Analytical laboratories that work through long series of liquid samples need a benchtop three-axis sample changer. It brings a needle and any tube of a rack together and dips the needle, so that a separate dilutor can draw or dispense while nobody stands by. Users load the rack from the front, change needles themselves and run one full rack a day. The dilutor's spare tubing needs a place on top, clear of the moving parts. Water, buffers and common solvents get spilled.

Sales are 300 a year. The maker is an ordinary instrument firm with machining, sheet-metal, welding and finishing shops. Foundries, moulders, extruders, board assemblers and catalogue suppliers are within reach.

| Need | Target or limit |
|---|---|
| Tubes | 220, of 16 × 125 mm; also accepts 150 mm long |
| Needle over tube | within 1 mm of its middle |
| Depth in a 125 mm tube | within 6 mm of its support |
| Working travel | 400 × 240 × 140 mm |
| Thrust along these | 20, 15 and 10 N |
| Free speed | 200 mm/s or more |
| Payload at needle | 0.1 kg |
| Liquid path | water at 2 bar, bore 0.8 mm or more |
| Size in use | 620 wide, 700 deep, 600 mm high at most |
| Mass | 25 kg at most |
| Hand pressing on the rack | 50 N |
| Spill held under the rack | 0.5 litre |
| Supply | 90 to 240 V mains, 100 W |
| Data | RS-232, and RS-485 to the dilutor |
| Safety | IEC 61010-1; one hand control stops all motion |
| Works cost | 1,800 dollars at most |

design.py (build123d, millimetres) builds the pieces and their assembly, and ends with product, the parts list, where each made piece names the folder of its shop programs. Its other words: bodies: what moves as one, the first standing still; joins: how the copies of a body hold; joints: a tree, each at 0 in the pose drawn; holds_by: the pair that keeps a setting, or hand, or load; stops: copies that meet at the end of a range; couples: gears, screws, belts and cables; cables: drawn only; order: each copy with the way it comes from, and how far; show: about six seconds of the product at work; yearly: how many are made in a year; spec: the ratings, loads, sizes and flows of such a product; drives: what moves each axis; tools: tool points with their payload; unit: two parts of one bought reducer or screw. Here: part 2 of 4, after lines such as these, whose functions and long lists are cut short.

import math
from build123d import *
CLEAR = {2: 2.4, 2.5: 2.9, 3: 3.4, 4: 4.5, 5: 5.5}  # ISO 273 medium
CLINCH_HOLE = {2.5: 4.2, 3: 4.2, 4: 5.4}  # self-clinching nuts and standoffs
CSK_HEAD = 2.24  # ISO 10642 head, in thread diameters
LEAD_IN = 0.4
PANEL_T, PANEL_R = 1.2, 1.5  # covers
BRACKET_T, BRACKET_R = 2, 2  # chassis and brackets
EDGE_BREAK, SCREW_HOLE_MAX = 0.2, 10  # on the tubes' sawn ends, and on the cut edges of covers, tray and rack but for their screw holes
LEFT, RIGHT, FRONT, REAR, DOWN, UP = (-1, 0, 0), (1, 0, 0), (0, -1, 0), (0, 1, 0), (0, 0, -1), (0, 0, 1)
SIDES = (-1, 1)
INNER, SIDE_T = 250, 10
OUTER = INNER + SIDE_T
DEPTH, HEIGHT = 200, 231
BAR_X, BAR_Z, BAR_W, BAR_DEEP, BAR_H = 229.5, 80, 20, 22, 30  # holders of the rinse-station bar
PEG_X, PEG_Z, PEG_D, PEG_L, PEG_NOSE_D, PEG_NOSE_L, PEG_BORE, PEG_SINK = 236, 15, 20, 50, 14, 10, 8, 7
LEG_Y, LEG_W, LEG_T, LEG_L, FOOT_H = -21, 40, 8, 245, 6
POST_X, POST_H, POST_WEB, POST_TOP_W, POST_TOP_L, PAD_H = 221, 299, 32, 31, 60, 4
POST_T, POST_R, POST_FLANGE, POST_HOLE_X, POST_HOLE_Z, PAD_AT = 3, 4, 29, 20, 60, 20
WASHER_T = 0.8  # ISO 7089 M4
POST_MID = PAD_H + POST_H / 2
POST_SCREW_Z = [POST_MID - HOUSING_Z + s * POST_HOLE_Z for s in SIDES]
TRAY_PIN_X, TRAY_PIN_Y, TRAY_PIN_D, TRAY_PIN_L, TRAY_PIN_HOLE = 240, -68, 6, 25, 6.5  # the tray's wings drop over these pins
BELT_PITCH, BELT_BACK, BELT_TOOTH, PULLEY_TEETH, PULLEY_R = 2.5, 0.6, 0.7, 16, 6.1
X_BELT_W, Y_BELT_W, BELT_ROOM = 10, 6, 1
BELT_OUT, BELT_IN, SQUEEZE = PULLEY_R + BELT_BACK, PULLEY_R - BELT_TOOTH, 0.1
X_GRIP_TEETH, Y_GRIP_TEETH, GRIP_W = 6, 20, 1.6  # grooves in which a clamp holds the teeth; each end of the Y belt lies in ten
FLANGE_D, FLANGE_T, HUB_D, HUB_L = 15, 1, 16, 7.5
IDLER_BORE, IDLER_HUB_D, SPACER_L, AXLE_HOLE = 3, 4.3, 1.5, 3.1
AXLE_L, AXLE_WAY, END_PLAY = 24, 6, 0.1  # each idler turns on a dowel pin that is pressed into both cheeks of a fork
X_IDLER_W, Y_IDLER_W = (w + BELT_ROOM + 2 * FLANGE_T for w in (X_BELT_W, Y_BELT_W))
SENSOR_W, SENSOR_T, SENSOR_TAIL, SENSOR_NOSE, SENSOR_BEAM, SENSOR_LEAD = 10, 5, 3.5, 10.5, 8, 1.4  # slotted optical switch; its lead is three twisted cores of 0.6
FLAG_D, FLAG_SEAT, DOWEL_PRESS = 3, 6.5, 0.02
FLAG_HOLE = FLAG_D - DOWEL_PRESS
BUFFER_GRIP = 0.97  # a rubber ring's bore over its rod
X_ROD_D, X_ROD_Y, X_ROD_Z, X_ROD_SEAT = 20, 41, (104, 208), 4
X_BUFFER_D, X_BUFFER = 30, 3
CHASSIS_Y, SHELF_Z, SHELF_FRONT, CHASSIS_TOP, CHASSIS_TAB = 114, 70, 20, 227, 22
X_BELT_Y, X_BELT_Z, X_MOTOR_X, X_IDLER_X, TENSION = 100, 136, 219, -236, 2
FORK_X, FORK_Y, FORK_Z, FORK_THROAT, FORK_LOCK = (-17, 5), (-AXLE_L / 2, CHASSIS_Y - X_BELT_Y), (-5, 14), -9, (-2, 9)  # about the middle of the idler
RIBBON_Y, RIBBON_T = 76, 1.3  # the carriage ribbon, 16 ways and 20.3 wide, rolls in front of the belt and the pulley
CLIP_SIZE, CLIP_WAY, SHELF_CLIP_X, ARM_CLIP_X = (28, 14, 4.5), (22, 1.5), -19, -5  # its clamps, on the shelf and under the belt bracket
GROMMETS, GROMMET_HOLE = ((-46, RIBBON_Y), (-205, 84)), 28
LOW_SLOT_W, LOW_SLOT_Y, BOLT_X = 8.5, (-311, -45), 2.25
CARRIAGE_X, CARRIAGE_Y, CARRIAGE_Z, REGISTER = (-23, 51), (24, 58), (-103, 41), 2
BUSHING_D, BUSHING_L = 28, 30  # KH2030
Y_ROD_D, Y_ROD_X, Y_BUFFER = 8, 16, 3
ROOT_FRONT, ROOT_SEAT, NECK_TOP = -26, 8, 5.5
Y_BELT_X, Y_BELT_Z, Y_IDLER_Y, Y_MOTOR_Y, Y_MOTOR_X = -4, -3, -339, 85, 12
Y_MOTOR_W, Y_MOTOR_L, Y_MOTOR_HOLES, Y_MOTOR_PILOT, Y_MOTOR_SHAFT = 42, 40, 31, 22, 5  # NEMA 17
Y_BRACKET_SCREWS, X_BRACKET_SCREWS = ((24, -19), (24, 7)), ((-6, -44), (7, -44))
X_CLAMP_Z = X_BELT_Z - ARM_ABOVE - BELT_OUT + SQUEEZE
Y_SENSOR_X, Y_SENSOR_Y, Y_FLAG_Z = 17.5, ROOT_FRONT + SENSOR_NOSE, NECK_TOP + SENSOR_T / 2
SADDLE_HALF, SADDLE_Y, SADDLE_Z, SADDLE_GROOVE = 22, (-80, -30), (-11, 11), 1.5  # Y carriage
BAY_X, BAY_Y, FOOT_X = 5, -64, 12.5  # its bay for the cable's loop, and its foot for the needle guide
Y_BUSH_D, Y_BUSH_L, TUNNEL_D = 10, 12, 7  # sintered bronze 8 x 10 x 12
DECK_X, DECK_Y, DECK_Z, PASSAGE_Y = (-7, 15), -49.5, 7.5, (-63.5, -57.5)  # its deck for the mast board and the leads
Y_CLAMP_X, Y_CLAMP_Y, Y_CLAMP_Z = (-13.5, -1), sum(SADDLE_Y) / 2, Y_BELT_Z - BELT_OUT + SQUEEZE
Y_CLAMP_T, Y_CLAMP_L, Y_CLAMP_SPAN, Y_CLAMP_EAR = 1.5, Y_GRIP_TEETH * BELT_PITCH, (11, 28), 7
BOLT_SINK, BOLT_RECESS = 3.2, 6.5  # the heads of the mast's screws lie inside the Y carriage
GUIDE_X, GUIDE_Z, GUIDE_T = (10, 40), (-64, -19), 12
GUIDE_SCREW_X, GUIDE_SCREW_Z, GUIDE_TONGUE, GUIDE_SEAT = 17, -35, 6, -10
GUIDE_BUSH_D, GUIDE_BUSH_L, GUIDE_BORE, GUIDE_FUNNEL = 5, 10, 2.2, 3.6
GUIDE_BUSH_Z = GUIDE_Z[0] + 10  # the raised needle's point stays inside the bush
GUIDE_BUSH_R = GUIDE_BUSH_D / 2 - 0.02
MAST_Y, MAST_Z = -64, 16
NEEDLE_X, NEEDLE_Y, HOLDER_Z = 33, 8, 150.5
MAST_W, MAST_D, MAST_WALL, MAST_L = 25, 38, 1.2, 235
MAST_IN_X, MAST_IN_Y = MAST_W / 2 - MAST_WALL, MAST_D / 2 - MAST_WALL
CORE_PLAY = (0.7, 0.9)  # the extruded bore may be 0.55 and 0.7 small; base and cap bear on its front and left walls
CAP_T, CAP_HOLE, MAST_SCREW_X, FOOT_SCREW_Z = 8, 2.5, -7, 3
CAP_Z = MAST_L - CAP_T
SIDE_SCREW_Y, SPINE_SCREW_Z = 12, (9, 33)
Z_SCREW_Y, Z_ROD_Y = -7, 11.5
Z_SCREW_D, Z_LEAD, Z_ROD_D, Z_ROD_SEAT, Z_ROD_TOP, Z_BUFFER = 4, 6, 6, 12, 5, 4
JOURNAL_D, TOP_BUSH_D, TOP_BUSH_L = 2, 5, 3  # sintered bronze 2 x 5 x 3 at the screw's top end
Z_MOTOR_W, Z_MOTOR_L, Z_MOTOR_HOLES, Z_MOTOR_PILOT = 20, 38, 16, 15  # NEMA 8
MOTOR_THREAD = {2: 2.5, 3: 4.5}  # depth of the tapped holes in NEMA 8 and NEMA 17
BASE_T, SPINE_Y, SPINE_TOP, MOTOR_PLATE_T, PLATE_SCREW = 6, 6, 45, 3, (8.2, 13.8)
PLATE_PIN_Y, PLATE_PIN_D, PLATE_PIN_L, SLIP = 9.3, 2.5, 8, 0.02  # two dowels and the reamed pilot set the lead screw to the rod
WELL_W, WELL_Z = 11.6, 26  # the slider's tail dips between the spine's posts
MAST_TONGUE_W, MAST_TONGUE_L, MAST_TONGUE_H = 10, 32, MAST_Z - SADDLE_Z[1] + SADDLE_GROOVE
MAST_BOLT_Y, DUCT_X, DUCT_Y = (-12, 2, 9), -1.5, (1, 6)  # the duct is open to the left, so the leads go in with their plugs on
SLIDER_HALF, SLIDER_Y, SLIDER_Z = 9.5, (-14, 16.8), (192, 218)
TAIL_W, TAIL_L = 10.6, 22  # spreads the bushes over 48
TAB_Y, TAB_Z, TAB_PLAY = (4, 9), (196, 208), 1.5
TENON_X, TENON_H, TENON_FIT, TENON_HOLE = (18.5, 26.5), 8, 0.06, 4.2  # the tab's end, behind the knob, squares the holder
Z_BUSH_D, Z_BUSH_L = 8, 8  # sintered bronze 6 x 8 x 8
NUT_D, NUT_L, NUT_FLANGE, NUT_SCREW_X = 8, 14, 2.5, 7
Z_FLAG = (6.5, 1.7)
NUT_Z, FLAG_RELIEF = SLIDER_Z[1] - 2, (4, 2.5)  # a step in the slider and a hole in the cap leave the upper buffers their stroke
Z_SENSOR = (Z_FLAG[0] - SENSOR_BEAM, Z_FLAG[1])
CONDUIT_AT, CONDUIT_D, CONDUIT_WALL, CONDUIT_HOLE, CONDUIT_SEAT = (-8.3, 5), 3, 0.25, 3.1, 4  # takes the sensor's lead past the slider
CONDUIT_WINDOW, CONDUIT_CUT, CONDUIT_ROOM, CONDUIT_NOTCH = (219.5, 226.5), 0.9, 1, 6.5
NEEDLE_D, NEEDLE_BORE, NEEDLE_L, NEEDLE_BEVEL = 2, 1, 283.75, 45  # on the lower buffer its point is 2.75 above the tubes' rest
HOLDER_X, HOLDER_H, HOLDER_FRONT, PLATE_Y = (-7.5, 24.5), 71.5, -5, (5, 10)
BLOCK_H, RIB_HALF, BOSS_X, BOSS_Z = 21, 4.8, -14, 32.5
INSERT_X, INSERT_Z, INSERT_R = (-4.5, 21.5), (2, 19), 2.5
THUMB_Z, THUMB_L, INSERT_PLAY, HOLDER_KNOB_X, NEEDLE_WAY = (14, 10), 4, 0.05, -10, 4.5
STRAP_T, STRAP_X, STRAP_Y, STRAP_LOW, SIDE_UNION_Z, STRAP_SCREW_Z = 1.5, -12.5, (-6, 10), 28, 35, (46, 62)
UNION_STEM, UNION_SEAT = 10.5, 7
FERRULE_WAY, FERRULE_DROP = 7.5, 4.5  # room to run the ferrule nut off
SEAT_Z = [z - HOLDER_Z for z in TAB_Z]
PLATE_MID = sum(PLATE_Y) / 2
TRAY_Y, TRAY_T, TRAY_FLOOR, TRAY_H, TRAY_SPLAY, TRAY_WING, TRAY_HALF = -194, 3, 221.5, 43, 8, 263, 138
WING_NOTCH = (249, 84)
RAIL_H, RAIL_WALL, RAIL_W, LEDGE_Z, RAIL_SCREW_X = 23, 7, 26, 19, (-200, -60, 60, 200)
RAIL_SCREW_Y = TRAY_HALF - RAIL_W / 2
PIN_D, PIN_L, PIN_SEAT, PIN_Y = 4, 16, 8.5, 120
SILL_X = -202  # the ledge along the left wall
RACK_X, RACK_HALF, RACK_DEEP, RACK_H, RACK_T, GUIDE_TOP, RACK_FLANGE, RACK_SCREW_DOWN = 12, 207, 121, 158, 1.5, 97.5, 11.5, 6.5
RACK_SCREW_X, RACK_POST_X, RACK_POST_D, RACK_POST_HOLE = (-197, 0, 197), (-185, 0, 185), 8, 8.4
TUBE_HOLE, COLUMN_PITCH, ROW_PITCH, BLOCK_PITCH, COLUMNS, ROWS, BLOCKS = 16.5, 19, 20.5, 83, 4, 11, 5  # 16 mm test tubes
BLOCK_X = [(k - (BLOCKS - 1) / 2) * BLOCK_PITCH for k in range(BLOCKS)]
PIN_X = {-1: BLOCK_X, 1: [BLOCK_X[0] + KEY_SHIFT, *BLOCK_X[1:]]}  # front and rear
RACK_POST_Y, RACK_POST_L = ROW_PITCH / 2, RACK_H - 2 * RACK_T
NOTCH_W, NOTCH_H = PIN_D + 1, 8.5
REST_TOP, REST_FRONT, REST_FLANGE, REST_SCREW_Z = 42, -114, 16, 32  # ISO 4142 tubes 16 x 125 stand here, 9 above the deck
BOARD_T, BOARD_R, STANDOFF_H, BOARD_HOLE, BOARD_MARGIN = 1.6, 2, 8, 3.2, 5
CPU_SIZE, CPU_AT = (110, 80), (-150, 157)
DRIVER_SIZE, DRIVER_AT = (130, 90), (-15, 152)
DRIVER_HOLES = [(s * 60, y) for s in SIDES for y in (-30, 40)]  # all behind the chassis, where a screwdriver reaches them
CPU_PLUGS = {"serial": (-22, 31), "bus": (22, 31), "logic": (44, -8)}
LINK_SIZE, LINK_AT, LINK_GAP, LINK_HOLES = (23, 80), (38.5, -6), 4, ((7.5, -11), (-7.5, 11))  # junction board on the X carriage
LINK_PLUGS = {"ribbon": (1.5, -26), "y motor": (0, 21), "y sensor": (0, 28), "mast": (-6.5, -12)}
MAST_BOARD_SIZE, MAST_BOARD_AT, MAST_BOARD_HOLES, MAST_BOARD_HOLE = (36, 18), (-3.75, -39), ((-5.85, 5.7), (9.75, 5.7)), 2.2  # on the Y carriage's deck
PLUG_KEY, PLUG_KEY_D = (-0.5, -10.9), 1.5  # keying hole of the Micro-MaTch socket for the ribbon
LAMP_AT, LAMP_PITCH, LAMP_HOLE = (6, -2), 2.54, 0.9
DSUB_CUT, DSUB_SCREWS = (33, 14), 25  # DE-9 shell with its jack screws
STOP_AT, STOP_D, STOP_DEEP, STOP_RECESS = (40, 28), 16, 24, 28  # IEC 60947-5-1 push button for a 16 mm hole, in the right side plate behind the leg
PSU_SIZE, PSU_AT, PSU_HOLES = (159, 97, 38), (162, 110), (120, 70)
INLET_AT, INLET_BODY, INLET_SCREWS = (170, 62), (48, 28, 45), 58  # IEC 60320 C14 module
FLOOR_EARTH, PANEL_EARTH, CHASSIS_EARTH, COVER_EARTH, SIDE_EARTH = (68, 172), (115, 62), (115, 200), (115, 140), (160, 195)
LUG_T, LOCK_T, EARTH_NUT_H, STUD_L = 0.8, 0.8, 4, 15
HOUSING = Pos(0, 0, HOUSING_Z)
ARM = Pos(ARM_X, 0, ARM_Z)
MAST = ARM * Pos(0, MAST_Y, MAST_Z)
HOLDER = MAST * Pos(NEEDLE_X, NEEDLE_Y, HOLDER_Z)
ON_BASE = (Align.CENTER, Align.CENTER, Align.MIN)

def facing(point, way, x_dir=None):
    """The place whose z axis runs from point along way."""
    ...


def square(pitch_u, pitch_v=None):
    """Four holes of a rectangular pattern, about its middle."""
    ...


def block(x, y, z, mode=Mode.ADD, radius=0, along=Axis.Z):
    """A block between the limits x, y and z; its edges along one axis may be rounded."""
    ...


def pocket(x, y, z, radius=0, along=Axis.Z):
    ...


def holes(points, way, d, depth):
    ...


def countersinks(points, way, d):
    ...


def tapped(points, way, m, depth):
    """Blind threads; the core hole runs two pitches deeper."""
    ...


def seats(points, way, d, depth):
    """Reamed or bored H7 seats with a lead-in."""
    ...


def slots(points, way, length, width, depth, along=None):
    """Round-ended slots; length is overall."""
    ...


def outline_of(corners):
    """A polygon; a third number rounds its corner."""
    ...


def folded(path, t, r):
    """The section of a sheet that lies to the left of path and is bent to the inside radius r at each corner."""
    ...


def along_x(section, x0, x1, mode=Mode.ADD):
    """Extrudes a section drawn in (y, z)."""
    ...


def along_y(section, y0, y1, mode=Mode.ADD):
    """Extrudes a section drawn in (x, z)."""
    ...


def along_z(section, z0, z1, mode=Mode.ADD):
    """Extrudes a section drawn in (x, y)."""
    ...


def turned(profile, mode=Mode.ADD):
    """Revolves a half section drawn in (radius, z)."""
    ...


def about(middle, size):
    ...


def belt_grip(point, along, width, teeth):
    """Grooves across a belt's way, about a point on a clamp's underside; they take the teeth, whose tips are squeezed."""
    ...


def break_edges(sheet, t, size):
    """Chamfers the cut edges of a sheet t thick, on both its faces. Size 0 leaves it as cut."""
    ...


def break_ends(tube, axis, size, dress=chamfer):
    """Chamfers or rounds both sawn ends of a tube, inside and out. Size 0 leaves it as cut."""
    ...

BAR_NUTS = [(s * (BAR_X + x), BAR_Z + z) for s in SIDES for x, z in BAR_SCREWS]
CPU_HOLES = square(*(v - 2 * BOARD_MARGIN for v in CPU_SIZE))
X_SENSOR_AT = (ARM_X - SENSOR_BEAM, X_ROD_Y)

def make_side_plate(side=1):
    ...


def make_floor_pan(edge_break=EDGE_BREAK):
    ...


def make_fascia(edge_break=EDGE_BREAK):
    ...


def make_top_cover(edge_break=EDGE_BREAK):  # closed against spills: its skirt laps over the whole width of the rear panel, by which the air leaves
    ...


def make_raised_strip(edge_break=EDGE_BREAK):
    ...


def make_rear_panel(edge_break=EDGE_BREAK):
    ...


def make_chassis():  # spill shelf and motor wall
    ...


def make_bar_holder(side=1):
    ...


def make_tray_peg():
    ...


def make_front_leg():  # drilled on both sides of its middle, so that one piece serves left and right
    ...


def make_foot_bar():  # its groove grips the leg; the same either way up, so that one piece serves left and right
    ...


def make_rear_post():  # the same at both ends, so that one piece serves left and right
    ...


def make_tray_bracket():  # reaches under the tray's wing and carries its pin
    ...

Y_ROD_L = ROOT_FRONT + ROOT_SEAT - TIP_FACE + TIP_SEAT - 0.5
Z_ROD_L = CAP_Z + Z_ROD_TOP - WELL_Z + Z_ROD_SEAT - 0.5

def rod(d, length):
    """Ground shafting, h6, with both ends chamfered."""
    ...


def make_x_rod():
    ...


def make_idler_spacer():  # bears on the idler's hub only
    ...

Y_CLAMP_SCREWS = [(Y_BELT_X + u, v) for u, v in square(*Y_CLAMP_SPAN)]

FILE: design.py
def make_y_rod():
    with BuildPart() as shaft:
        rod(Y_ROD_D, Y_ROD_L)
    return shaft.part


def make_y_carriage():  # the mast stands in its top; the belt's ends lie in its underside
    (front, rear), (low, top), side = SADDLE_Y, SADDLE_Z, SADDLE_HALF
    groove, (near, far), (left, right) = MAST_TONGUE_W / 2 + 0.05, PASSAGE_Y, DECK_X
    with BuildPart() as saddle:
        block(about(0, 2 * side), SADDLE_Y, SADDLE_Z)
        pocket((BAY_X, side + 5), (front - 5, BAY_Y), SADDLE_Z, 3.2)
        along_z(outline_of([(-groove, front), (side, front), (side, BAY_Y), (groove, BAY_Y), (groove, rear), (-groove, rear)]), top - SADDLE_GROOVE, top, Mode.SUBTRACT)
        along_z(outline_of([(-side, near), (DUCT_X, near, 2.1), (DUCT_X, far, 2.1), (left, far), (left, DECK_Y), (right, DECK_Y, 2.1), (right, rear), (-side, rear)]), DECK_Z, top, Mode.SUBTRACT)
        pocket((-side, FOOT_X), SADDLE_Y, (low, Y_CLAMP_Z))
        pocket(about(GUIDE_SCREW_X, GUIDE_TONGUE + 0.1), SADDLE_Y, (low, GUIDE_SEAT))
        pocket(about(Y_BELT_X, Y_BELT_W + BELT_ROOM), SADDLE_Y, (low, Y_CLAMP_Z + BELT_BACK))
        belt_grip((Y_BELT_X, Y_CLAMP_Y, Y_CLAMP_Z), REAR, Y_BELT_W, Y_GRIP_TEETH)
        holes([(Y_BELT_X, front, Y_BELT_Z + PULLEY_R)], REAR, TUNNEL_D, rear - front)
        seats([(s * Y_ROD_X, rear, 0) for s in SIDES], FRONT, Y_BUSH_D, rear - front)
        seats([(-Y_ROD_X, front, 0)], REAR, Y_BUSH_D, Y_BUSH_L)
        for y0, y1 in ((front, MAST_Y + MAST_BOLT_Y[0]), (MAST_Y + MAST_BOLT_Y[1], MAST_Y + MAST_BOLT_Y[2])):
            pocket(about(BOLT_X, BOLT_RECESS), (y0 - BOLT_RECESS / 2, y1 + BOLT_RECESS / 2), (low, Y_CLAMP_Z + BOLT_SINK), 3.2)
        holes([(BOLT_X, MAST_Y + y, low) for y in MAST_BOLT_Y], UP, CLEAR[3], top - low)
        holes([(GUIDE_SCREW_X, MAST_Y + NEEDLE_Y, low)], UP, 3, -low)
        tapped([(x, Y_CLAMP_Y + y, Y_CLAMP_Z) for x, y in Y_CLAMP_SCREWS], UP, 2, 5.2)
        tapped([(MAST_BOARD_AT[0] + u, MAST_BOARD_AT[1] + v, DECK_Z) for u, v in MAST_BOARD_HOLES], DOWN, 2, 5.2)
        seats([(Y_SENSOR_X, rear, Y_FLAG_Z)], FRONT, FLAG_HOLE, FLAG_SEAT)
    return saddle.part


def make_y_belt_clamp():  # screwed down, flush, on both sides of the belt; two of the mast's screws lie between its ears, the third in front of them
    ear_end, t = Y_BELT_X + (Y_CLAMP_SPAN[0] + Y_CLAMP_EAR) / 2 - 0.5, Y_CLAMP_T
    with BuildPart() as clamp:
        block(Y_CLAMP_X, about(0, Y_CLAMP_L), (0, t), radius=1)
        for s in SIDES:
            block((Y_BELT_X, ear_end), about(s * Y_CLAMP_SPAN[1] / 2, Y_CLAMP_EAR), (0, t), radius=1)
        holes([(x, y, 0) for x, y in Y_CLAMP_SCREWS], UP, CLEAR[2], t)
        countersinks([(x, y, 0) for x, y in Y_CLAMP_SCREWS], UP, CSK_HEAD * 2)
    return clamp.part


def make_motor_bracket():  # its slots tension the Y belt
    t, face, half = BRACKET_T, Y_MOTOR_X - BRACKET_T, Y_MOTOR_W / 2 + 1
    with BuildPart() as bracket:
        along_z(folded([(face, Y_MOTOR_Y + half + 1), (face, CARRIAGE_Y[1]), (Y_BRACKET_SCREWS[0][0] + 8, CARRIAGE_Y[1])], t, BRACKET_R), *about(Y_BELT_Z, 2 * half))
        slots([(face, Y_MOTOR_Y, Y_BELT_Z)], RIGHT, Y_MOTOR_PILOT + 3.4, Y_MOTOR_PILOT + 0.4, t)
        slots([(face, Y_MOTOR_Y + u, Y_BELT_Z + v) for u, v in square(Y_MOTOR_HOLES)], RIGHT, CLEAR[3] + 3, CLEAR[3], t)
        holes([(x, CARRIAGE_Y[1], z) for x, z in Y_BRACKET_SCREWS], REAR, CLEAR[3], t)
    return bracket.part


def make_needle_guide():
    (left, right), (low, top) = GUIDE_X, GUIDE_Z
    a, b = about(GUIDE_SCREW_X, GUIDE_TONGUE)
    with BuildPart() as guide:
        along_y(outline_of([(left, low, 1), (right, low, 1), (right, top, 1), (b, top, 2.2), (b, GUIDE_SEAT), (a, GUIDE_SEAT), (a, top, 2.2), (left, top, 1)]), *about(0, GUIDE_T))
        holes([(GUIDE_SCREW_X, 0, low)], UP, CLEAR[3], GUIDE_SEAT - low)
        holes([(GUIDE_SCREW_X, 0, low)], UP, 6, GUIDE_SCREW_Z - low)
        holes([(NEEDLE_X, 0, top)], DOWN, 4, top - low)
        seats([(NEEDLE_X, 0, low)], UP, GUIDE_BUSH_D, GUIDE_BUSH_Z + GUIDE_BUSH_L - low)
        holes([(NEEDLE_X, GUIDE_T / 2, GUIDE_BUSH_Z + GUIDE_BUSH_L / 2)], FRONT, 3, GUIDE_T / 2)  # set screw for the bush
    return guide.part


def make_guide_bush():  # a wearing piece that slips into its seat
    r = GUIDE_BUSH_R
    with BuildPart() as bush:
        turned([(0, 0), (r, 0), (r, GUIDE_BUSH_L - 0.4), (r - 0.4, GUIDE_BUSH_L), (0, GUIDE_BUSH_L)])
        holes([(0, 0, 0)], UP, GUIDE_BORE, GUIDE_BUSH_L)
        countersinks([(0, 0, GUIDE_BUSH_L)], DOWN, GUIDE_FUNNEL)
    return bush.part


# ================================================================ mast and Z axis
CORE_X, CORE_Y = (-MAST_IN_X, MAST_IN_X - CORE_PLAY[0]), (-MAST_IN_Y, MAST_IN_Y - CORE_PLAY[1])
CAP_SCREW_Z = CAP_Z + CAP_T / 2
PLATE_SCREWS, PLATE_PINS = ([(s * PLATE_SCREW[0], y) for s in SIDES] for y in (PLATE_SCREW[1], PLATE_PIN_Y))
CONDUIT_L = CAP_Z + CONDUIT_SEAT - 1 - SPINE_TOP


def make_mast_tube(edge_break=EDGE_BREAK):
    with BuildPart() as tube:
        block(about(0, MAST_W), about(0, MAST_D), (0, MAST_L), radius=1)
        pocket(about(0, 2 * MAST_IN_X), about(0, 2 * MAST_IN_Y), (0, MAST_L))
        pocket((0, MAST_W), (TAB_Y[0] - TAB_PLAY, TAB_Y[1] + TAB_PLAY), (-5, TAB_Z[1] + 5), 2.6, Axis.X)
        holes([(MAST_SCREW_X, -MAST_D / 2, z) for z in (FOOT_SCREW_Z, CAP_SCREW_Z)], REAR, CLEAR[2.5], MAST_WALL)
        holes([(-MAST_W / 2, SIDE_SCREW_Y, z) for z in (CAP_SCREW_Z, *SPINE_SCREW_Z)], RIGHT, CLEAR[2.5], MAST_WALL)
        break_ends(tube, Axis.Z, edge_break)
    return tube.part


def make_mast_base():
    with BuildPart() as base:
        block(CORE_X, CORE_Y, (0, SPINE_TOP), radius=1)
        pocket(CORE_X, (CORE_Y[0], SPINE_Y), (BASE_T, SPINE_TOP))
        pocket(about(0, WELL_W), CORE_Y, (WELL_Z, SPINE_TOP))
        block(about(0, MAST_TONGUE_W), about(0, MAST_TONGUE_L), (-MAST_TONGUE_H, 0), radius=3)
        pocket((-MAST_W, DUCT_X), DUCT_Y, (-MAST_TONGUE_H, BASE_T))
        tapped([(BOLT_X, y, -MAST_TONGUE_H) for y in MAST_BOLT_Y], UP, 3, 10)
        seats([(0, Z_ROD_Y, WELL_Z)], DOWN, Z_ROD_D, Z_ROD_SEAT)
        seats([(*p, SPINE_TOP) for p in PLATE_PINS], DOWN, PLATE_PIN_D - DOWEL_PRESS / 2, PLATE_PIN_L - MOTOR_PLATE_T)
        tapped([(*p, SPINE_TOP) for p in PLATE_SCREWS], DOWN, 2.5, 6)
        tapped([(MAST_SCREW_X, CORE_Y[0], FOOT_SCREW_Z)], REAR, 2.5, 5.5)
        tapped([(CORE_X[0], SIDE_SCREW_Y, SPINE_SCREW_Z[0])], RIGHT, 2.5, 5.5)
        holes([(CORE_X[0], SIDE_SCREW_Y, SPINE_SCREW_Z[1])], RIGHT, 2.5, MAST_IN_X)
    return base.part


def make_motor_plate():
    t = MOTOR_PLATE_T
    with BuildPart() as plate:
        block(CORE_X, CORE_Y, (0, t), radius=1)
        pocket(about(0, WELL_W), (Z_ROD_Y - WELL_W / 2, MAST_D), (0, t), 1.6)
        chamfer(plate.faces().sort_by(Axis.Z)[-1].edges(), LEAD_IN)
        seats([(0, Z_SCREW_Y, 0)], UP, Z_MOTOR_PILOT, t)
        seats([(*p, 0) for p in PLATE_PINS], UP, PLATE_PIN_D + SLIP, t)
        holes([(u, Z_SCREW_Y + v, 0) for u, v in square(Z_MOTOR_HOLES)], UP, CLEAR[2], t)
        holes([(*p, 0) for p in PLATE_SCREWS], UP, CLEAR[2.5], t)
        holes([(*CONDUIT_AT, 0)], UP, CONDUIT_HOLE, t)
    return plate.part


def make_lead_conduit():  # stands between motor plate and cap; the lead goes in at the window, and its contacts are clicked into their plug afterwards
    with BuildPart() as conduit:
        Cylinder(CONDUIT_D / 2, CONDUIT_L, align=ON_BASE)
        holes([(0, 0, 0)], UP, CONDUIT_D - 2 * CONDUIT_WALL, CONDUIT_L)
        pocket((CONDUIT_D / 2 - CONDUIT_CUT, CONDUIT_D), about(0, 2 * CONDUIT_D), [z - SPINE_TOP for z in CONDUIT_WINDOW])
    return conduit.part


def make_z_rod():
    with BuildPart() as shaft:
        rod(Z_ROD_D, Z_ROD_L)
    return shaft.part


def make_z_slider():
    low, top = SLIDER_Z
    w, (front, rear), (root, end), middle = SLIDER_HALF, SLIDER_Y, TENON_X, sum(TAB_Z) / 2 - low
    with BuildPart() as slider:
        block(about(0, 2 * w), SLIDER_Y, (0, top - low), radius=1)
        block(about(0, TAIL_W), about(Z_ROD_Y, TAIL_W), (-TAIL_L, 0), radius=1)
        along_z(outline_of([(0, front + 1), (w, front + 1), (w, TAB_Y[0], 2.7), (root, TAB_Y[0]), (root, TAB_Y[1]), (w, TAB_Y[1], 2.7), (w, rear - 1), (0, rear - 1)]), *(z - low for z in TAB_Z))
        block((root, end), TAB_Y, about(middle, TENON_H))
        pocket((-MAST_W, CONDUIT_AT[0] + CONDUIT_D / 2 + CONDUIT_ROOM), about(CONDUIT_AT[1], CONDUIT_NOTCH), (0, top - low), 3.2)  # passes the conduit
        pocket(about(0, MAST_W), (front, Z_ROD_Y - TAIL_W / 2), (NUT_Z - low, top - low))
        seats([(0, Z_SCREW_Y, NUT_Z - low)], DOWN, NUT_D, NUT_Z - low)
        seats([(0, Z_ROD_Y, top - low)], DOWN, Z_BUSH_D, top - low + TAIL_L)
        seats([(0, Z_ROD_Y, -TAIL_L)], UP, Z_BUSH_D, Z_BUSH_L)
        seats([(*Z_FLAG, NUT_Z - low)], DOWN, FLAG_HOLE, FLAG_SEAT)
        tapped([(s * NUT_SCREW_X, Z_SCREW_Y, NUT_Z - low) for s in SIDES], DOWN, 2, 6.5)
        holes([(NEEDLE_X + HOLDER_KNOB_X, TAB_Y[0], middle)], REAR, TENON_HOLE, TAB_Y[1] - TAB_Y[0])
    return slider.part


def make_mast_cap():
    with BuildPart() as cap:
        block(CORE_X, CORE_Y, (0, CAP_T), radius=1)
        chamfer(cap.faces().sort_by(Axis.Z)[-1].edges(), LEAD_IN)
        holes([(0, y, 0) for y in (Z_SCREW_Y, Z_ROD_Y)], UP, CAP_HOLE, CAP_T)
        seats([(0, Z_SCREW_Y, 0)], UP, TOP_BUSH_D, TOP_BUSH_L + 1)
        seats([(0, Z_ROD_Y, 0)], UP, Z_ROD_D, Z_ROD_TOP)
        tapped([(*Z_SENSOR, 0)], UP, 2.5, 4.5)
        holes([(*Z_FLAG, 0)], UP, *FLAG_RELIEF)
        holes([(*CONDUIT_AT, 0)], UP, CONDUIT_HOLE, CONDUIT_SEAT)
        countersinks([(*CONDUIT_AT, 0)], UP, CONDUIT_HOLE + 1.2)
        tapped([(MAST_SCREW_X, CORE_Y[0], CAP_T / 2)], REAR, 2.5, 5.5)
        tapped([(CORE_X[0], SIDE_SCREW_Y, CAP_T / 2)], RIGHT, 2.5, 5.5)
    return cap.part


# ================================================================ needle holder
def make_holder():
    (left, right), (plate, rear), seat_top = HOLDER_X, PLATE_Y, SEAT_Z[1]
    with BuildPart() as holder:
        along_y(outline_of([(left, 0, 1), (right, 0, 1), (right, HOLDER_H, 1.5), (left, HOLDER_H, 1), (left, seat_top, 2.2), (BOSS_X, seat_top, 1),
                            (BOSS_X, BOSS_Z, 1), (left, BOSS_Z, 2.2)]), HOLDER_FRONT, rear)
        along_y(outline_of([(RIB_HALF, BLOCK_H, 3.5), (right + 1, BLOCK_H), (right + 1, HOLDER_H), (BOSS_X, HOLDER_H), (BOSS_X, seat_top), (RIB_HALF, seat_top)]),
                HOLDER_FRONT, plate, Mode.SUBTRACT)
        pocket((BOSS_X - 3, -RIB_HALF), (HOLDER_FRONT, TAB_Y[1] - NEEDLE_Y), about(sum(SEAT_Z) / 2, TENON_H + TENON_FIT), 1.7, Axis.Y)
        pocket(INSERT_X, (HOLDER_FRONT, plate), INSERT_Z, INSERT_R, Axis.Y)
        holes([(0, 0, seat_top)], DOWN, NEEDLE_WAY, seat_top - INSERT_Z[1] + 3)
        holes([(0, 0, seat_top)], DOWN, FERRULE_WAY, FERRULE_DROP)
        holes([(0, 0, 0)], UP, 2 * NEEDLE_D + 0.2, INSERT_Z[0] + 1)
        holes([(HOLDER_KNOB_X, rear, sum(SEAT_Z) / 2)], FRONT, 4, rear - TAB_Y[1] + NEEDLE_Y)
        holes([(left, 0, THUMB_Z[0])], RIGHT, 3, THUMB_L)
        holes([(right, 0, THUMB_Z[1])], LEFT, 3, THUMB_L)
        tapped([(right, PLATE_MID, z) for z in STRAP_SCREW_Z], LEFT, 2, 5)
    return holder.part


def make_holder_insert():  # steadies the needle; the thumb screws pinch it from both ends
    (left, right), (low, top), play = INSERT_X, INSERT_Z, INSERT_PLAY
    with BuildPart() as insert:
        block((left + play, right - play), (HOLDER_FRONT, PLATE_Y[0]), (low + play, top - play), radius=INSERT_R + 0.2, along=Axis.Y)
        holes([(0, 0, low)], UP, NEEDLE_D + 0.1, top - low)
        countersinks([(0, 0, top - play)], DOWN, NEEDLE_WAY)  # leads a new needle in
    return insert.part


def make_union_bracket():
    t, right, top = STRAP_T, HOLDER_X[1] + STRAP_T, HOLDER_H + STRAP_T
    with BuildPart() as strap:
        along_y(folded([(right, STRAP_LOW), (right, top), (STRAP_X, top)], t, t), *STRAP_Y)
        slots([(STRAP_X, 0, top)], DOWN, CLEAR[5] - 2 * STRAP_X, CLEAR[5], t)
        holes([(right, 0, SIDE_UNION_Z)], LEFT, CLEAR[5], t)
        holes([(right, PLATE_MID, z) for z in STRAP_SCREW_Z], LEFT, CLEAR[2], t)
    return strap.part


def make_needle():
    with BuildPart() as needle:
        with BuildSketch(Plane.XY.offset(-NEEDLE_L - NEEDLE_D)):
            Circle(NEEDLE_D / 2)
            Circle(NEEDLE_BORE / 2, mode=Mode.SUBTRACT)
        extrude(amount=NEEDLE_L + NEEDLE_D)
        split(bisect_by=Plane((0, 0, -NEEDLE_L), z_dir=(-math.tan(math.radians(NEEDLE_BEVEL)), 0, 1)))
    return needle.part


# ================================================================ tray and rack
def tray_wall(z):
    """Half the tray's inside width at the height z."""
    return TRAY_FLOOR + (z - TRAY_T) * math.tan(math.radians(TRAY_SPLAY))


RAIL_SCREWS = [(x, s * RAIL_SCREW_Y) for s in SIDES for x in RAIL_SCREW_X]


def make_tray(edge_break=EDGE_BREAK):  # bends of R3
    half = [(TRAY_WING, TRAY_H), (tray_wall(TRAY_H), TRAY_H), (TRAY_FLOOR, TRAY_T)]
    plan = [(TRAY_WING, -TRAY_HALF, 5), (TRAY_WING, WING_NOTCH[1], 5), (*WING_NOTCH, 3), (WING_NOTCH[0], TRAY_HALF, 5)]
    with BuildPart() as tray:
        along_y(folded(half + [(-x, z) for x, z in half[::-1]], TRAY_T, TRAY_T), -TRAY_HALF, TRAY_HALF)
        along_z(outline_of(plan + [(-x, y, r) for x, y, r in plan[::-1]]), 0, TRAY_H, Mode.INTERSECT)
        holes([(*p, 0) for p in RAIL_SCREWS], UP, CLEAR[3], TRAY_T)
        countersinks([(*p, 0) for p in RAIL_SCREWS], UP, CSK_HEAD * 3)
        holes([(s * TRAY_PIN_X, TRAY_PIN_Y - TRAY_Y, TRAY_H) for s in SIDES], DOWN, TRAY_PIN_HOLE, TRAY_T)  # at the rear only, so the tray goes in one way
        break_edges(tray, TRAY_T, edge_break)
    return tray.part


def make_tray_rail(end=-1):  # closes one end of the tray and carries the rack; it and its screws are bedded in epoxy sealant
    low, high = TRAY_FLOOR - 0.15, tray_wall(RAIL_H) - 0.15
    with BuildPart() as rail:
        along_y(outline_of([(-low, TRAY_T, TRAY_T), (low, TRAY_T, TRAY_T), (high, RAIL_H), (-high, RAIL_H)]), 0, RAIL_W)
        pocket(about(0, 2 * TRAY_WING), (RAIL_WALL, RAIL_W), (LEDGE_Z, RAIL_H))
        seats([(RACK_X + x, TRAY_HALF - PIN_Y, LEDGE_Z) for x in PIN_X[end]], DOWN, PIN_D - DOWEL_PRESS, PIN_SEAT)
        tapped([(x, RAIL_W / 2, TRAY_T) for x in RAIL_SCREW_X], UP, 3, 8)
        if end > 0:
            mirror(about=Plane.XZ, mode=Mode.REPLACE)
    return rail.part


SILL_L = 2 * (TRAY_HALF - RAIL_W) - 0.4
SILL = [(SILL_X, TRAY_T), (SILL_X, LEDGE_Z), (0.15 - tray_wall(LEDGE_Z), LEDGE_Z), (0.15 - tray_wall(2 * TRAY_T), 2 * TRAY_T), (TRAY_T - TRAY_FLOOR, TRAY_T)]


def make_tray_ledge():  # bonded between the rails, beside the rack
    with BuildPart() as ledge:
        along_y(outline_of(SILL), *about(0, SILL_L))
    return ledge.part


def tube_holes(z):
    with BuildSketch(Plane.XY.offset(z), mode=Mode.PRIVATE) as field:
        with Locations(*[(x, 0) for x in BLOCK_X]), GridLocations(COLUMN_PITCH, ROW_PITCH, COLUMNS, ROWS):
            Circle(TUBE_HOLE / 2)
    extrude(field.sketch, RACK_T, dir=DOWN, mode=Mode.SUBTRACT)


def rack_deck(half):
    """A perforated deck with its top at z = 0 and a flange down at front and rear."""
    along_x(folded([(half, -RACK_FLANGE), (half, 0), (-half, 0), (-half, -RACK_FLANGE)], RACK_T, RACK_T), -RACK_HALF, RACK_HALF)
    holes([(x, -half, -RACK_SCREW_DOWN) for x in RACK_SCREW_X], REAR, CLEAR[3], 2 * half)
    tube_holes(0)


def make_rack_top(edge_break=EDGE_BREAK):
    with BuildPart() as top:
        rack_deck(RACK_DEEP + RACK_T)
        holes([(x, RACK_POST_Y, 0) for x in RACK_POST_X], DOWN, CLEAR[2], RACK_T)
        countersinks([(x, RACK_POST_Y, 0) for x in RACK_POST_X], DOWN, CSK_HEAD * 2)
        break_edges(top, RACK_T, edge_break)
    return top.part


def make_rack_guide(edge_break=EDGE_BREAK):
    with BuildPart() as guide:
        rack_deck(RACK_DEEP - RACK_T)
        holes([(x, RACK_POST_Y, 0) for x in RACK_POST_X], DOWN, RACK_POST_HOLE, RACK_T)
        break_edges(guide, RACK_T, edge_break)
    return guide.part

def make_rack_rest(edge_break=EDGE_BREAK):
    rear = RACK_DEEP - RACK_T
    with BuildPart() as rest:
        along_x(folded([(rear, REST_TOP - REST_FLANGE), (rear, REST_TOP), (REST_FRONT, REST_TOP), (REST_FRONT, RACK_T)], RACK_T, RACK_T), -RACK_HALF, RACK_HALF)
        holes([(x, rear, REST_SCREW_Z) for x in RACK_SCREW_X], FRONT, CLINCH_HOLE[3], RACK_T)
        holes([(x, RACK_POST_Y, REST_TOP) for x in RACK_POST_X], DOWN, RACK_POST_HOLE, RACK_T)
        break_edges(rest, RACK_T, edge_break)
    return rest.part


def make_rack_body(edge_break=EDGE_BREAK):
    top = RACK_H - 2 * RACK_T
    with BuildPart() as body:
        along_x(folded([(-RACK_DEEP, top), (-RACK_DEEP, 0), (RACK_DEEP, 0), (RACK_DEEP, top)], RACK_T, RACK_T), -RACK_HALF, RACK_HALF)
        holes([(x, -RACK_DEEP, z - RACK_SCREW_DOWN) for x in RACK_SCREW_X for z in (RACK_H, GUIDE_TOP)], REAR, CLEAR[3], 2 * RACK_DEEP)
        holes([(x, RACK_DEEP, REST_SCREW_Z) for x in RACK_SCREW_X], FRONT, CLEAR[3], RACK_T)
        for s in SIDES:
            for x in PIN_X[s]:
                pocket(about(x, NOTCH_W), (s * (PIN_Y - NOTCH_W / 2), s * RACK_DEEP), (0, NOTCH_H))
        holes([(x, RACK_POST_Y, 0) for x in RACK_POST_X], UP, CLEAR[2], RACK_T)
        countersinks([(x, RACK_POST_Y, 0) for x in RACK_POST_X], UP, CSK_HEAD * 2)
        break_edges(body, RACK_T, edge_break)
    return body.part


def make_rack_post():
    with BuildPart() as post:
        rod(RACK_POST_D, RACK_POST_L)
        tapped([(0, 0, 0)], UP, 2, 5.5)
        tapped([(0, 0, RACK_POST_L)], DOWN, 2, 5.5)
    return post.part


# ================================================================ circuit boards
def laminate(size, fixings, d=BOARD_HOLE):
    block(about(0, size[0]), about(0, size[1]), (0, BOARD_T), radius=BOARD_R)
    holes([(*p, 0) for p in fixings], UP, d, BOARD_T)


def make_processor_board():
    with BuildPart() as board:
        laminate(CPU_SIZE, CPU_HOLES)
        holes([(x + s * DSUB_SCREWS / 2, y, 0) for x, y in (CPU_PLUGS["serial"], CPU_PLUGS["bus"]) for s in SIDES], UP, BOARD_HOLE, BOARD_T)
    return board.part


def make_driver_board():
    with BuildPart() as board:
        laminate(DRIVER_SIZE, DRIVER_HOLES)
    return board.part


def make_carriage_board():
    with BuildPart() as board:
        laminate(LINK_SIZE, LINK_HOLES)
        holes([(LAMP_AT[0] + s * LAMP_PITCH / 2, LAMP_AT[1], 0) for s in SIDES], UP, LAMP_HOLE, BOARD_T)
        holes([Vector(LINK_PLUGS["ribbon"]) + Vector(PLUG_KEY)], UP, PLUG_KEY_D, BOARD_T)
    return board.part


def make_mast_board():
    with BuildPart() as board:
        laminate(MAST_BOARD_SIZE, MAST_BOARD_HOLES, MAST_BOARD_HOLE)
    return board.part


# ================================================================ bought parts
def ring(outside, inside, length, z=0):
    with BuildPart() as part:
        with BuildSketch(Plane.XY.offset(z)):
            Circle(outside / 2)
            Circle(inside / 2, mode=Mode.SUBTRACT)
        extrude(amount=length)
    return part.part


def hexagon(across, z0, z1, mode=Mode.ADD):
    with BuildSketch(mode=Mode.PRIVATE) as flats:
        RegularPolygon(across / 2, 6, major_radius=False)
    along_z(flats.sketch, z0, z1, mode)


def shank(m, length):
    return [(0, -length), (m / 2 - 0.12 * m, -length), (m / 2, 0.12 * m - length)]


def cap_screw(m, length):  # ISO 4762
    head, key = {2: (3.8, 1.5), 2.5: (4.5, 2), 3: (5.5, 2.5), 4: (7, 3)}[m]
    with BuildPart() as screw:
        turned(shank(m, length) + [(m / 2, 0), (head / 2, 0), (head / 2, 0.9 * m), (head / 2 - 0.1 * m, m), (0, m)])
        hexagon(key, 0.45 * m, m, Mode.SUBTRACT)
    return screw.part


def button_screw(m, length):  # ISO 7380
    r, high = 0.95 * m, 0.55 * m
    with BuildPart() as screw:
        turned(shank(m, length) + [(m / 2, 0), (r, 0), (r, 0.3 * high, 0.2 * high), (0.45 * r, high), (0, high)])
        hexagon(0.62 * m, 0.3 * high, high, Mode.SUBTRACT)
    return screw.part


def pan_screw(m, length):  # ISO 7045
    head, high = {2: (4, 1.6), 2.5: (5, 2.1), 3: (5.6, 2.4)}[m]
    with BuildPart() as screw:
        turned(shank(m, length) + [(m / 2, 0), (head / 2, 0), (head / 2, high, 0.55 * high), (0, high)])
        for a, b in ((m, 0.22 * m), (0.22 * m, m)):
            pocket(about(0, a), about(0, b), (0.45 * high, high))
    return screw.part


def slotted_screw(m, length):  # ISO 1580
    with BuildPart() as screw:
        turned(shank(m, length) + [(m / 2, 0), (m, 0), (m, 0.6 * m, 0.3 * m), (0, 0.6 * m)])
        pocket(about(0, 0.25 * m), about(0, 2 * m), (0.3 * m, m))
    return screw.part


def sunk_screw(m, length):  # ISO 10642
    r = CSK_HEAD * m / 2
    with BuildPart() as screw:
        turned(shank(m, length) + [(m / 2, m / 2 - r), (r, 0), (0, 0)])
        hexagon(0.62 * m, -0.4 * m, 0, Mode.SUBTRACT)
    return screw.part


def nut(m, across, high):
    with BuildPart() as part:
        hexagon(across, 0, high)
        holes([(0, 0, 0)], UP, m, high)
    return part.part


def earth_nut():  # M4, with its captive toothed washer
    with BuildPart() as part:
        Cylinder(4, LOCK_T, align=ON_BASE)
        hexagon(7, LOCK_T, EARTH_NUT_H)
        holes([(0, 0, 0)], UP, 4, EARTH_NUT_H)
    return part.part


def earth_screw():  # M4 x 8 under its captive toothed washer
    with BuildPart() as screw:
        turned(shank(4, 8) + [(2, 0), (4, 0), (4, LOCK_T), (3.5, LOCK_T), (3.5, LOCK_T + 4, 0.4), (0, LOCK_T + 4)])
        hexagon(3, LOCK_T + 1.8, LOCK_T + 4, Mode.SUBTRACT)
    return screw.part


def clinch_nut(m):
    body, high = {2.5: (6.3, 1.5), 3: (6.3, 1.5), 4: (7.9, 2)}[m]
    with BuildPart() as part:
        turned([(m / 2, -0.9), (CLINCH_HOLE[m] / 2, -0.9), (CLINCH_HOLE[m] / 2, 0), (body / 2, 0), (body / 2, high), (m / 2, high)])
    return part.part


def dowel(d, length):  # ISO 2338, m6
    with BuildPart() as pin:
        r = d / 2 + 0.005
        turned([(0, 0), (r - 0.3, 0), (r, 0.5), (r, length - 0.5), (r - 0.3, length), (0, length)])
    return pin.part


def pointed_pin(d, length):  # m6; its cone finds a hole or notch from 2 mm aside
    with BuildPart() as pin:
        r = d / 2 + 0.005
        turned([(0, 0), (r - 0.3, 0), (r, 0.5), (r, length - 4.5), (0.3, length), (0, length)])
    return pin.part


def knob(m, length, d, high, collar, collar_h):
    with BuildPart() as part:
        top = collar_h + high
        turned(shank(m, length) + [(m / 2, 0), (collar / 2, 0), (collar / 2, collar_h), (d / 2, collar_h, 0.4), (d / 2, top, 0.8), (0, top)])
    return part.part


def levelling_foot():
    with BuildPart() as foot:
        turned(shank(4, 10) + [(2, 0), (8, 0, 3), (8, FOOT_H, 1), (0, FOOT_H)])
    return foot.part


def rubber_pad():
    with BuildPart() as pad:
        turned([(0, 0), (0, -PAD_H), (9, -PAD_H), (10, 0)])
    return pad.part


def grommet():
    r, t = GROMMET_HOLE / 2, BRACKET_T
    with BuildPart() as part:
        turned([(r - 2, -2), (r + 2, -2, 0.8), (r + 2, 0), (r, 0), (r, t), (r + 2, t), (r + 2, t + 2, 0.8), (r - 2, t + 2)])
    return part.part


def ribbon_clamp():  # stuck on z = 0; the ribbon runs along y
    with BuildPart() as part:
        block(about(0, CLIP_SIZE[0]), about(0, CLIP_SIZE[1]), (0, CLIP_SIZE[2]), radius=1.5)
        pocket(about(0, CLIP_WAY[0]), about(0, CLIP_SIZE[1]), about(CLIP_SIZE[2] / 2, CLIP_WAY[1]))
    return part.part


def stepper(width, length, pattern, m, pilot, shaft, corner, flange=0, socket=True):
    """Stator and end caps; the mounting face is z = 0 and the socket, if it has no flying lead, lies toward -y. A flange has plain holes, else they are tapped."""
    with BuildPart() as motor:
        with BuildSketch(Plane.XY.offset(-length)) as frame:
            Rectangle(width, width)
            chamfer(frame.vertices(), corner)
        extrude(amount=length)
        Cylinder(pilot / 2, 1.5, align=ON_BASE)
        holes([(0, 0, 1.5)], DOWN, shaft + 0.1, 4.5)
        holes([(0, 0, -3)], DOWN, width / 2 + 0.4, length - 6)
        holes([(u, v, 0) for u, v in square(pattern)], DOWN, m + 1 if flange else m, flange or MOTOR_THREAD[m])
        if flange:
            for u, v in square(width):
                pocket(about(u, 2 * (width - pattern)), about(v, 2 * (width - pattern)), (-length, -flange), 4)
        if socket:
            block(about(0, 0.4 * width), (-0.6 * width, -width / 2), (-length + 4, -length + 10))
    return motor.part


def rotor(width, length, shaft):
    """The rotor's half section, from its rear end to the foot of its shaft."""
    return [(0, 3.2 - length), (width / 4, 3.2 - length), (width / 4, -3.2), (shaft / 2, -3.2)]


def motor_shaft(width, length, shaft, out):
    with BuildPart() as part:
        turned(rotor(width, length, shaft) + [(shaft / 2, out - 0.4), (shaft / 2 - 0.4, out), (0, out)])
        pocket((shaft / 2 - 0.5, shaft), about(0, shaft), (3, out))
    return part.part


def lead_screw():  # the Z motor's own shaft; its thread is drawn plain
    cap, r = CAP_Z - SPINE_TOP, JOURNAL_D / 2
    with BuildPart() as part:
        turned(rotor(Z_MOTOR_W, Z_MOTOR_L, Z_SCREW_D) + [(Z_SCREW_D / 2, cap - 1), (r, cap - 1), (r, cap + TOP_BUSH_L), (r - 0.3, cap + TOP_BUSH_L + 0.3), (0, cap + TOP_BUSH_L + 0.3)])
    return part.part


def lead_nut():
    with BuildPart() as part:
        block(about(0, 2 * SLIDER_HALF), about(0, 11), (0, NUT_FLANGE), radius=3)
        turned([(0, 0), (0, -NUT_L), (NUT_D / 2 - 0.02, -NUT_L), (NUT_D / 2 - 0.02, 0)])
        holes([(0, 0, NUT_FLANGE)], DOWN, Z_SCREW_D + 0.1, NUT_L + NUT_FLANGE)
        holes([(s * NUT_SCREW_X, 0, 0) for s in SIDES], UP, CLEAR[2], NUT_FLANGE)
    return part.part


def toothed_rim(belt_w):
    """The teeth for a belt that runs about z = 0."""
    with BuildSketch(mode=Mode.PRIVATE) as teeth:
        Circle(PULLEY_R)
        with PolarLocations(PULLEY_R, PULLEY_TEETH):
            Trapezoid(1.9, 2 * BELT_TOOTH + 0.2, 70, rotation=90, mode=Mode.SUBTRACT)
    along_z(teeth.sketch, *about(0, belt_w + BELT_ROOM))


def set_screw_z(belt_w):
    return -(belt_w + BELT_ROOM) / 2 - 4


def pulley(bore, belt_w):
    """The hub with its set screw lies toward -z."""
    r, edge = HUB_D / 2, (belt_w + BELT_ROOM) / 2
    with BuildPart() as part:
        toothed_rim(belt_w)
        for z0, z1 in ((edge, edge + FLANGE_T), (-edge - HUB_L, -edge)):
            turned([(0, z0), (r, z0), (r, z1), (0, z1)])
        holes([(0, 0, -edge - HUB_L)], UP, bore, HUB_L + 2 * edge + FLANGE_T)
        holes([(r, 0, set_screw_z(belt_w))], LEFT, 3, r)
    return part.part


def idler(belt_w):
    """The wheel; the inner rings of its two ball bearings are drawn as one hub."""
    r, edge = FLANGE_D / 2, (belt_w + BELT_ROOM) / 2
    with BuildPart() as part:
        toothed_rim(belt_w)
        for s in SIDES:
            turned([(0, s * edge), (r, s * edge), (r, s * (edge + FLANGE_T)), (0, s * (edge + FLANGE_T))])
        holes([(0, 0, -edge - FLANGE_T)], UP, IDLER_HUB_D + 0.3, 2 * (edge + FLANGE_T))
    return part.part


def set_screw(length):  # ISO 4026 M3
    with BuildPart() as screw:
        turned(shank(3, length) + [(1.5, 0), (0, 0)])
        hexagon(1.5, -1.2, 0, Mode.SUBTRACT)
    return screw.part


def belt(span, clamp, width):
    """The loop from the pulley at x = 0 to the idler at x = -span, with a gap between two teeth at x = -clamp."""
    first = 3 + clamp % BELT_PITCH
    count = int((span - first - 4) / BELT_PITCH)
    edge = [(-first - k * BELT_PITCH - du, r) for k in range(count) for du, r in ((0, PULLEY_R), (0.25, BELT_IN), (1.25, BELT_IN), (1.5, PULLEY_R))]
    edge = [(0, PULLEY_R), *edge, (-span, PULLEY_R)]
    with BuildPart() as part:
        with BuildSketch(Plane.XY.offset(-width / 2)):
            with Locations((-span / 2, 0)):
                SlotCenterToCenter(span, 2 * BELT_OUT)
            with BuildLine():
                Polyline(edge)
                ThreePointArc(edge[-1], (-span - PULLEY_R, 0), (-span, -PULLEY_R))
                Polyline([(x, -y) for x, y in edge])
                ThreePointArc(edge[0], (PULLEY_R, 0), (0, -PULLEY_R))
            make_face(mode=Mode.SUBTRACT)
        extrude(amount=width)
    return part.part


def sensor():
    """Seated on z = 0 with its screw hole at the origin; its gap opens toward +y."""
    with BuildPart() as part:
        block(about(0, SENSOR_W), (-SENSOR_TAIL, SENSOR_NOSE), (0, SENSOR_T))
        pocket(about(0, FLAG_D + 1), (SENSOR_NOSE - 6, SENSOR_NOSE), (0, SENSOR_T))
        holes([(0, 0, 0)], UP, CLEAR[2.5], SENSOR_T)
    return part.part


def union():  # the panel's outer face is z = 0
    with BuildPart() as part:
        turned([(0, -UNION_STEM), (2, -UNION_STEM), (2, -4.5), (2.5, -4.5), (2.5, 0), (1.6, 0), (1.6, 8), (2.1, 8.3), (1.4, 12.5), (0, 12.5)])
        hexagon(8, 0, 4)
        holes([(0, 0, -UNION_STEM)], UP, NEEDLE_BORE, 30)
        holes([(0, 0, -UNION_STEM)], UP, NEEDLE_D, UNION_STEM - UNION_SEAT)
    return part.part


def ferrule_nut():
    with BuildPart() as part:
        turned([(2, 3), (3, 3), (3.5, 2.7), (3.5, -3.3), (2.5, -3.9), (NEEDLE_D / 2, -3.9), (NEEDLE_D / 2, 0), (2, 0)])
        hexagon(6, -4, 4, Mode.INTERSECT)
    return part.part


def lamp():
    with BuildPart() as part:
        turned([(0, 0), (2.9, 0), (2.9, 1), (2.5, 1), (2.5, 8.6, 2.45), (0, 8.6)])
        for s in SIDES:
            block(about(s * LAMP_PITCH / 2, 0.5), about(0, 0.5), (-4, 0))
    return part.part


def power_supply():  # its terminal strip is at -x
    length, width, high = PSU_SIZE
    with BuildPart() as part:
        block(about(0, length), about(0, width), (0, high), radius=1.5, along=Axis.X)
        pocket((-length / 2, 16 - length / 2), about(0, width - 4), (18, high))
        holes([(u, v, 0) for u, v in square(*PSU_HOLES)], UP, 3, 6)
    return part.part


def mains_inlet():  # the panel's outer face is z = 0
    w, h, deep = INLET_BODY
    with BuildPart() as part:
        block(about(0, w), about(0, h), (-deep, 0), radius=1.5)
        block(about(0, INLET_SCREWS + 9), about(0, h + 5), (0, 3), radius=4)
        along_z(outline_of([(-21, -12), (-10, -12), (-5, -7), (-5, 7), (-10, 12), (-21, 12)]), -14, 3, Mode.SUBTRACT)
        for x, y in ((-15, -7), (-15, 7), (-11, 0)):
            block(about(x, 4), about(y, 2), (-14, 0))
        block((-2, 7), about(0, 24), (3, 4))
        block((10, 21), about(0, 19), (3, 7), radius=1.5, along=Axis.X)
        holes([(s * INLET_SCREWS / 2, 0, 0) for s in SIDES], UP, CLEAR[3], 3)
    return part.part


def stop_button():  # the panel's outer face is z = 0
    r = STOP_D / 2
    with BuildPart() as part:
        turned([(0, -STOP_DEEP), (r - 1, -STOP_DEEP), (r - 1, -9), (r, -9), (r, 0), (10, 0), (10, 3, 0.5), (6, 3), (6, 9), (12.5, 9, 0.5), (12.5, 17, 4), (0, 17)])
    return part.part


def stud(m, length):
    with BuildPart() as part:
        turned([(0, 0), (m / 2, 0), (m / 2, length - 0.12 * m), (0.38 * m, length), (0, length)])
    return part.part


def earth_lug():
    with BuildPart() as part:
        with BuildSketch():
            Circle(4)
            with Locations((7, 0)):
                Rectangle(10, 4)
            Circle(2.15, mode=Mode.SUBTRACT)
        extrude(amount=LUG_T)
    return part.part


# ================================================================ places
X_PULLEY = HOUSING * facing((X_MOTOR_X, X_BELT_Y, X_BELT_Z), FRONT)
X_IDLER = HOUSING * facing((X_IDLER_X, X_BELT_Y, X_BELT_Z), FRONT)
X_MOTOR = HOUSING * facing((X_MOTOR_X, CHASSIS_Y + BRACKET_T, X_BELT_Z), FRONT)
Y_BELT = ARM * facing((Y_BELT_X, Y_MOTOR_Y, Y_BELT_Z), LEFT)
Y_PULLEY = Y_BELT * Rot(0, 0, -90)
Y_IDLER = ARM * facing((Y_BELT_X, Y_IDLER_Y, Y_BELT_Z), RIGHT)
Y_MOTOR = ARM * facing((Y_MOTOR_X, Y_MOTOR_Y, Y_BELT_Z), LEFT)
Y_MOTOR_CASE = Y_MOTOR * Rot(0, 0, 180)
Z_MOTOR = MAST * Pos(0, Z_SCREW_Y, SPINE_TOP)
IDLERS = ((X_IDLER, X_IDLER_W), (Y_IDLER, Y_IDLER_W))
FORK = HOUSING * Pos(X_IDLER_X, X_BELT_Y, X_BELT_Z)
FORK_LOCK_SEAT = FORK * facing((FORK_LOCK[0], FORK_Y[1] + BRACKET_T, FORK_LOCK[1]), REAR)
TROUGH = HOUSING * Pos(0, RIBBON_Y, SHELF_Z)
CLIPS = (TROUGH * facing((SHELF_CLIP_X, 0, 0), UP, FRONT), ARM * facing((ARM_CLIP_X, RIBBON_Y, X_CLAMP_Z - BRACKET_T), DOWN, FRONT))
SENSORS = (HOUSING * facing((*X_SENSOR_AT, SHELF_Z), UP, FRONT), ARM * facing((Y_SENSOR_X, Y_SENSOR_Y, NECK_TOP), UP, LEFT), MAST * facing((*Z_SENSOR, CAP_Z), DOWN, REAR))
UNIONS = (HOLDER * Pos(0, 0, HOLDER_H + STRAP_T), HOLDER * facing((HOLDER_X[1] + STRAP_T, 0, SIDE_UNION_Z), RIGHT, UP))  # the needle's, and a spare one
INLET = HOUSING * facing((INLET_AT[0], DEPTH, INLET_AT[1]), REAR)
STOP = HOUSING * facing((OUTER, *STOP_AT), RIGHT)
EARTHS = (HOUSING * Pos(*FLOOR_EARTH, 0), HOUSING * facing((PANEL_EARTH[0], DEPTH, PANEL_EARTH[1]), FRONT),
          HOUSING * facing((CHASSIS_EARTH[0], CHASSIS_Y, CHASSIS_EARTH[1]), REAR), HOUSING * facing((*COVER_EARTH, HEIGHT), DOWN))
EARTH_STACKS = [(EARTHS[0], PANEL_T, 2), (EARTHS[1], PANEL_T, 1), (EARTHS[1] * Rot(0, 0, -90), PANEL_T + LUG_T + EARTH_NUT_H, 2),
                (EARTHS[2], BRACKET_T, 4), (EARTHS[3], PANEL_T, 1)]  # for each nut: its stud, the height of its seat, its lugs
SIDE_EARTHS = [HOUSING * facing((s * INNER, *SIDE_EARTH), (-s, 0, 0)) for s in SIDES]
POSTS = (Pos(-POST_X, DEPTH, POST_MID) * Rot(0, 180, 0), Pos(POST_X, DEPTH, POST_MID))
POST_SEATS = [HOUSING * facing((s * (POST_X + POST_HOLE_X), DEPTH + POST_T, z), REAR) for s in SIDES for z in POST_SCREW_Z]
RACK_SCREWS = [(x, s, z - RACK_SCREW_DOWN, outside, inside) for z, outside, inside in ((GUIDE_TOP, RACK_DEEP, RACK_DEEP - 2 * RACK_T), (RACK_H, RACK_DEEP + RACK_T, RACK_DEEP - RACK_T))
               for s in SIDES for x in RACK_SCREW_X]

if __name__ == "__main__":
    m3x6, m3x8, m4x8, m25x6 = button_screw(3, 6), button_screw(3, 8), button_screw(4, 8), button_screw(2.5, 6)
    clinch_m3, clinch_m4, nut_m3, m3x10_cap = clinch_nut(3), clinch_nut(4), nut(3, 5.5, 2.4), cap_screw(3, 10)
    leg, foot_bar, post, peg, stay, rack_post = make_front_leg(), make_foot_bar(), make_rear_post(), make_tray_peg(), make_tray_bracket(), make_rack_post()
    x_rod, y_rod, spacer = make_x_rod(), make_y_rod(), make_idler_spacer()
    bushing, y_bush, z_bush = ring(BUSHING_D + 0.04, X_ROD_D + 0.02, BUSHING_L), ring(Y_BUSH_D + 0.03, Y_ROD_D + 0.04, Y_BUSH_L), ring(Z_BUSH_D + 0.03, Z_ROD_D + 0.04, Z_BUSH_L)
    x_buffer, y_buffer, z_buffer = (ring(d, BUFFER_GRIP * on, t) for d, on, t in ((X_BUFFER_D, X_ROD_D, X_BUFFER), (12, Y_ROD_D, Y_BUFFER), (9, Z_ROD_D, Z_BUFFER)))
    switch, standoff, pin, rack_screw, m3x6_pan = sensor(), ring(CLINCH_HOLE[3], 3, STANDOFF_H), pointed_pin(PIN_D, PIN_L), pan_screw(3, 8), pan_screw(3, 6)
    flag, m2x6, m3x10, thumb_screw = dowel(FLAG_D, 16), sunk_screw(2, 6), sunk_screw(3, 10), knob(3, THUMB_L, 12, 2.5, 6, 1)
    axle, washer_m4 = dowel(IDLER_BORE, AXLE_L), ring(9, 4.3, WASHER_T)
    assembly = Compound(children=[
        # housing
        HOUSING * Pos(-INNER, 0, 0) * make_side_plate(-1),  # Left side plate-1
        HOUSING * Pos(INNER, 0, 0) * make_side_plate(1),  # Right side plate-1
        HOUSING * make_floor_pan(),  # Floor pan-1
        HOUSING * make_fascia(),  # Fascia-1
        HOUSING * make_top_cover(),  # Top cover-1
        HOUSING * Pos(0, 0, HEIGHT) * make_raised_strip(),  # Raised strip-1
        HOUSING * Pos(0, DEPTH, 0) * make_rear_panel(),  # Rear panel-1
        HOUSING * make_chassis(),  # Chassis-1
        HOUSING * Pos(-BAR_X, 0, BAR_Z) * make_bar_holder(-1),  # Left bar holder-1
        HOUSING * Pos(BAR_X, 0, BAR_Z) * make_bar_holder(1),  # Right bar holder-1
        *[HOUSING * facing((s * PEG_X, 0, PEG_Z), FRONT) * peg for s in SIDES],  # Tray peg
        *[HOUSING * facing((x, PANEL_T, z), REAR) * clinch_m3 for x, z in BAR_NUTS],  # Wall nut
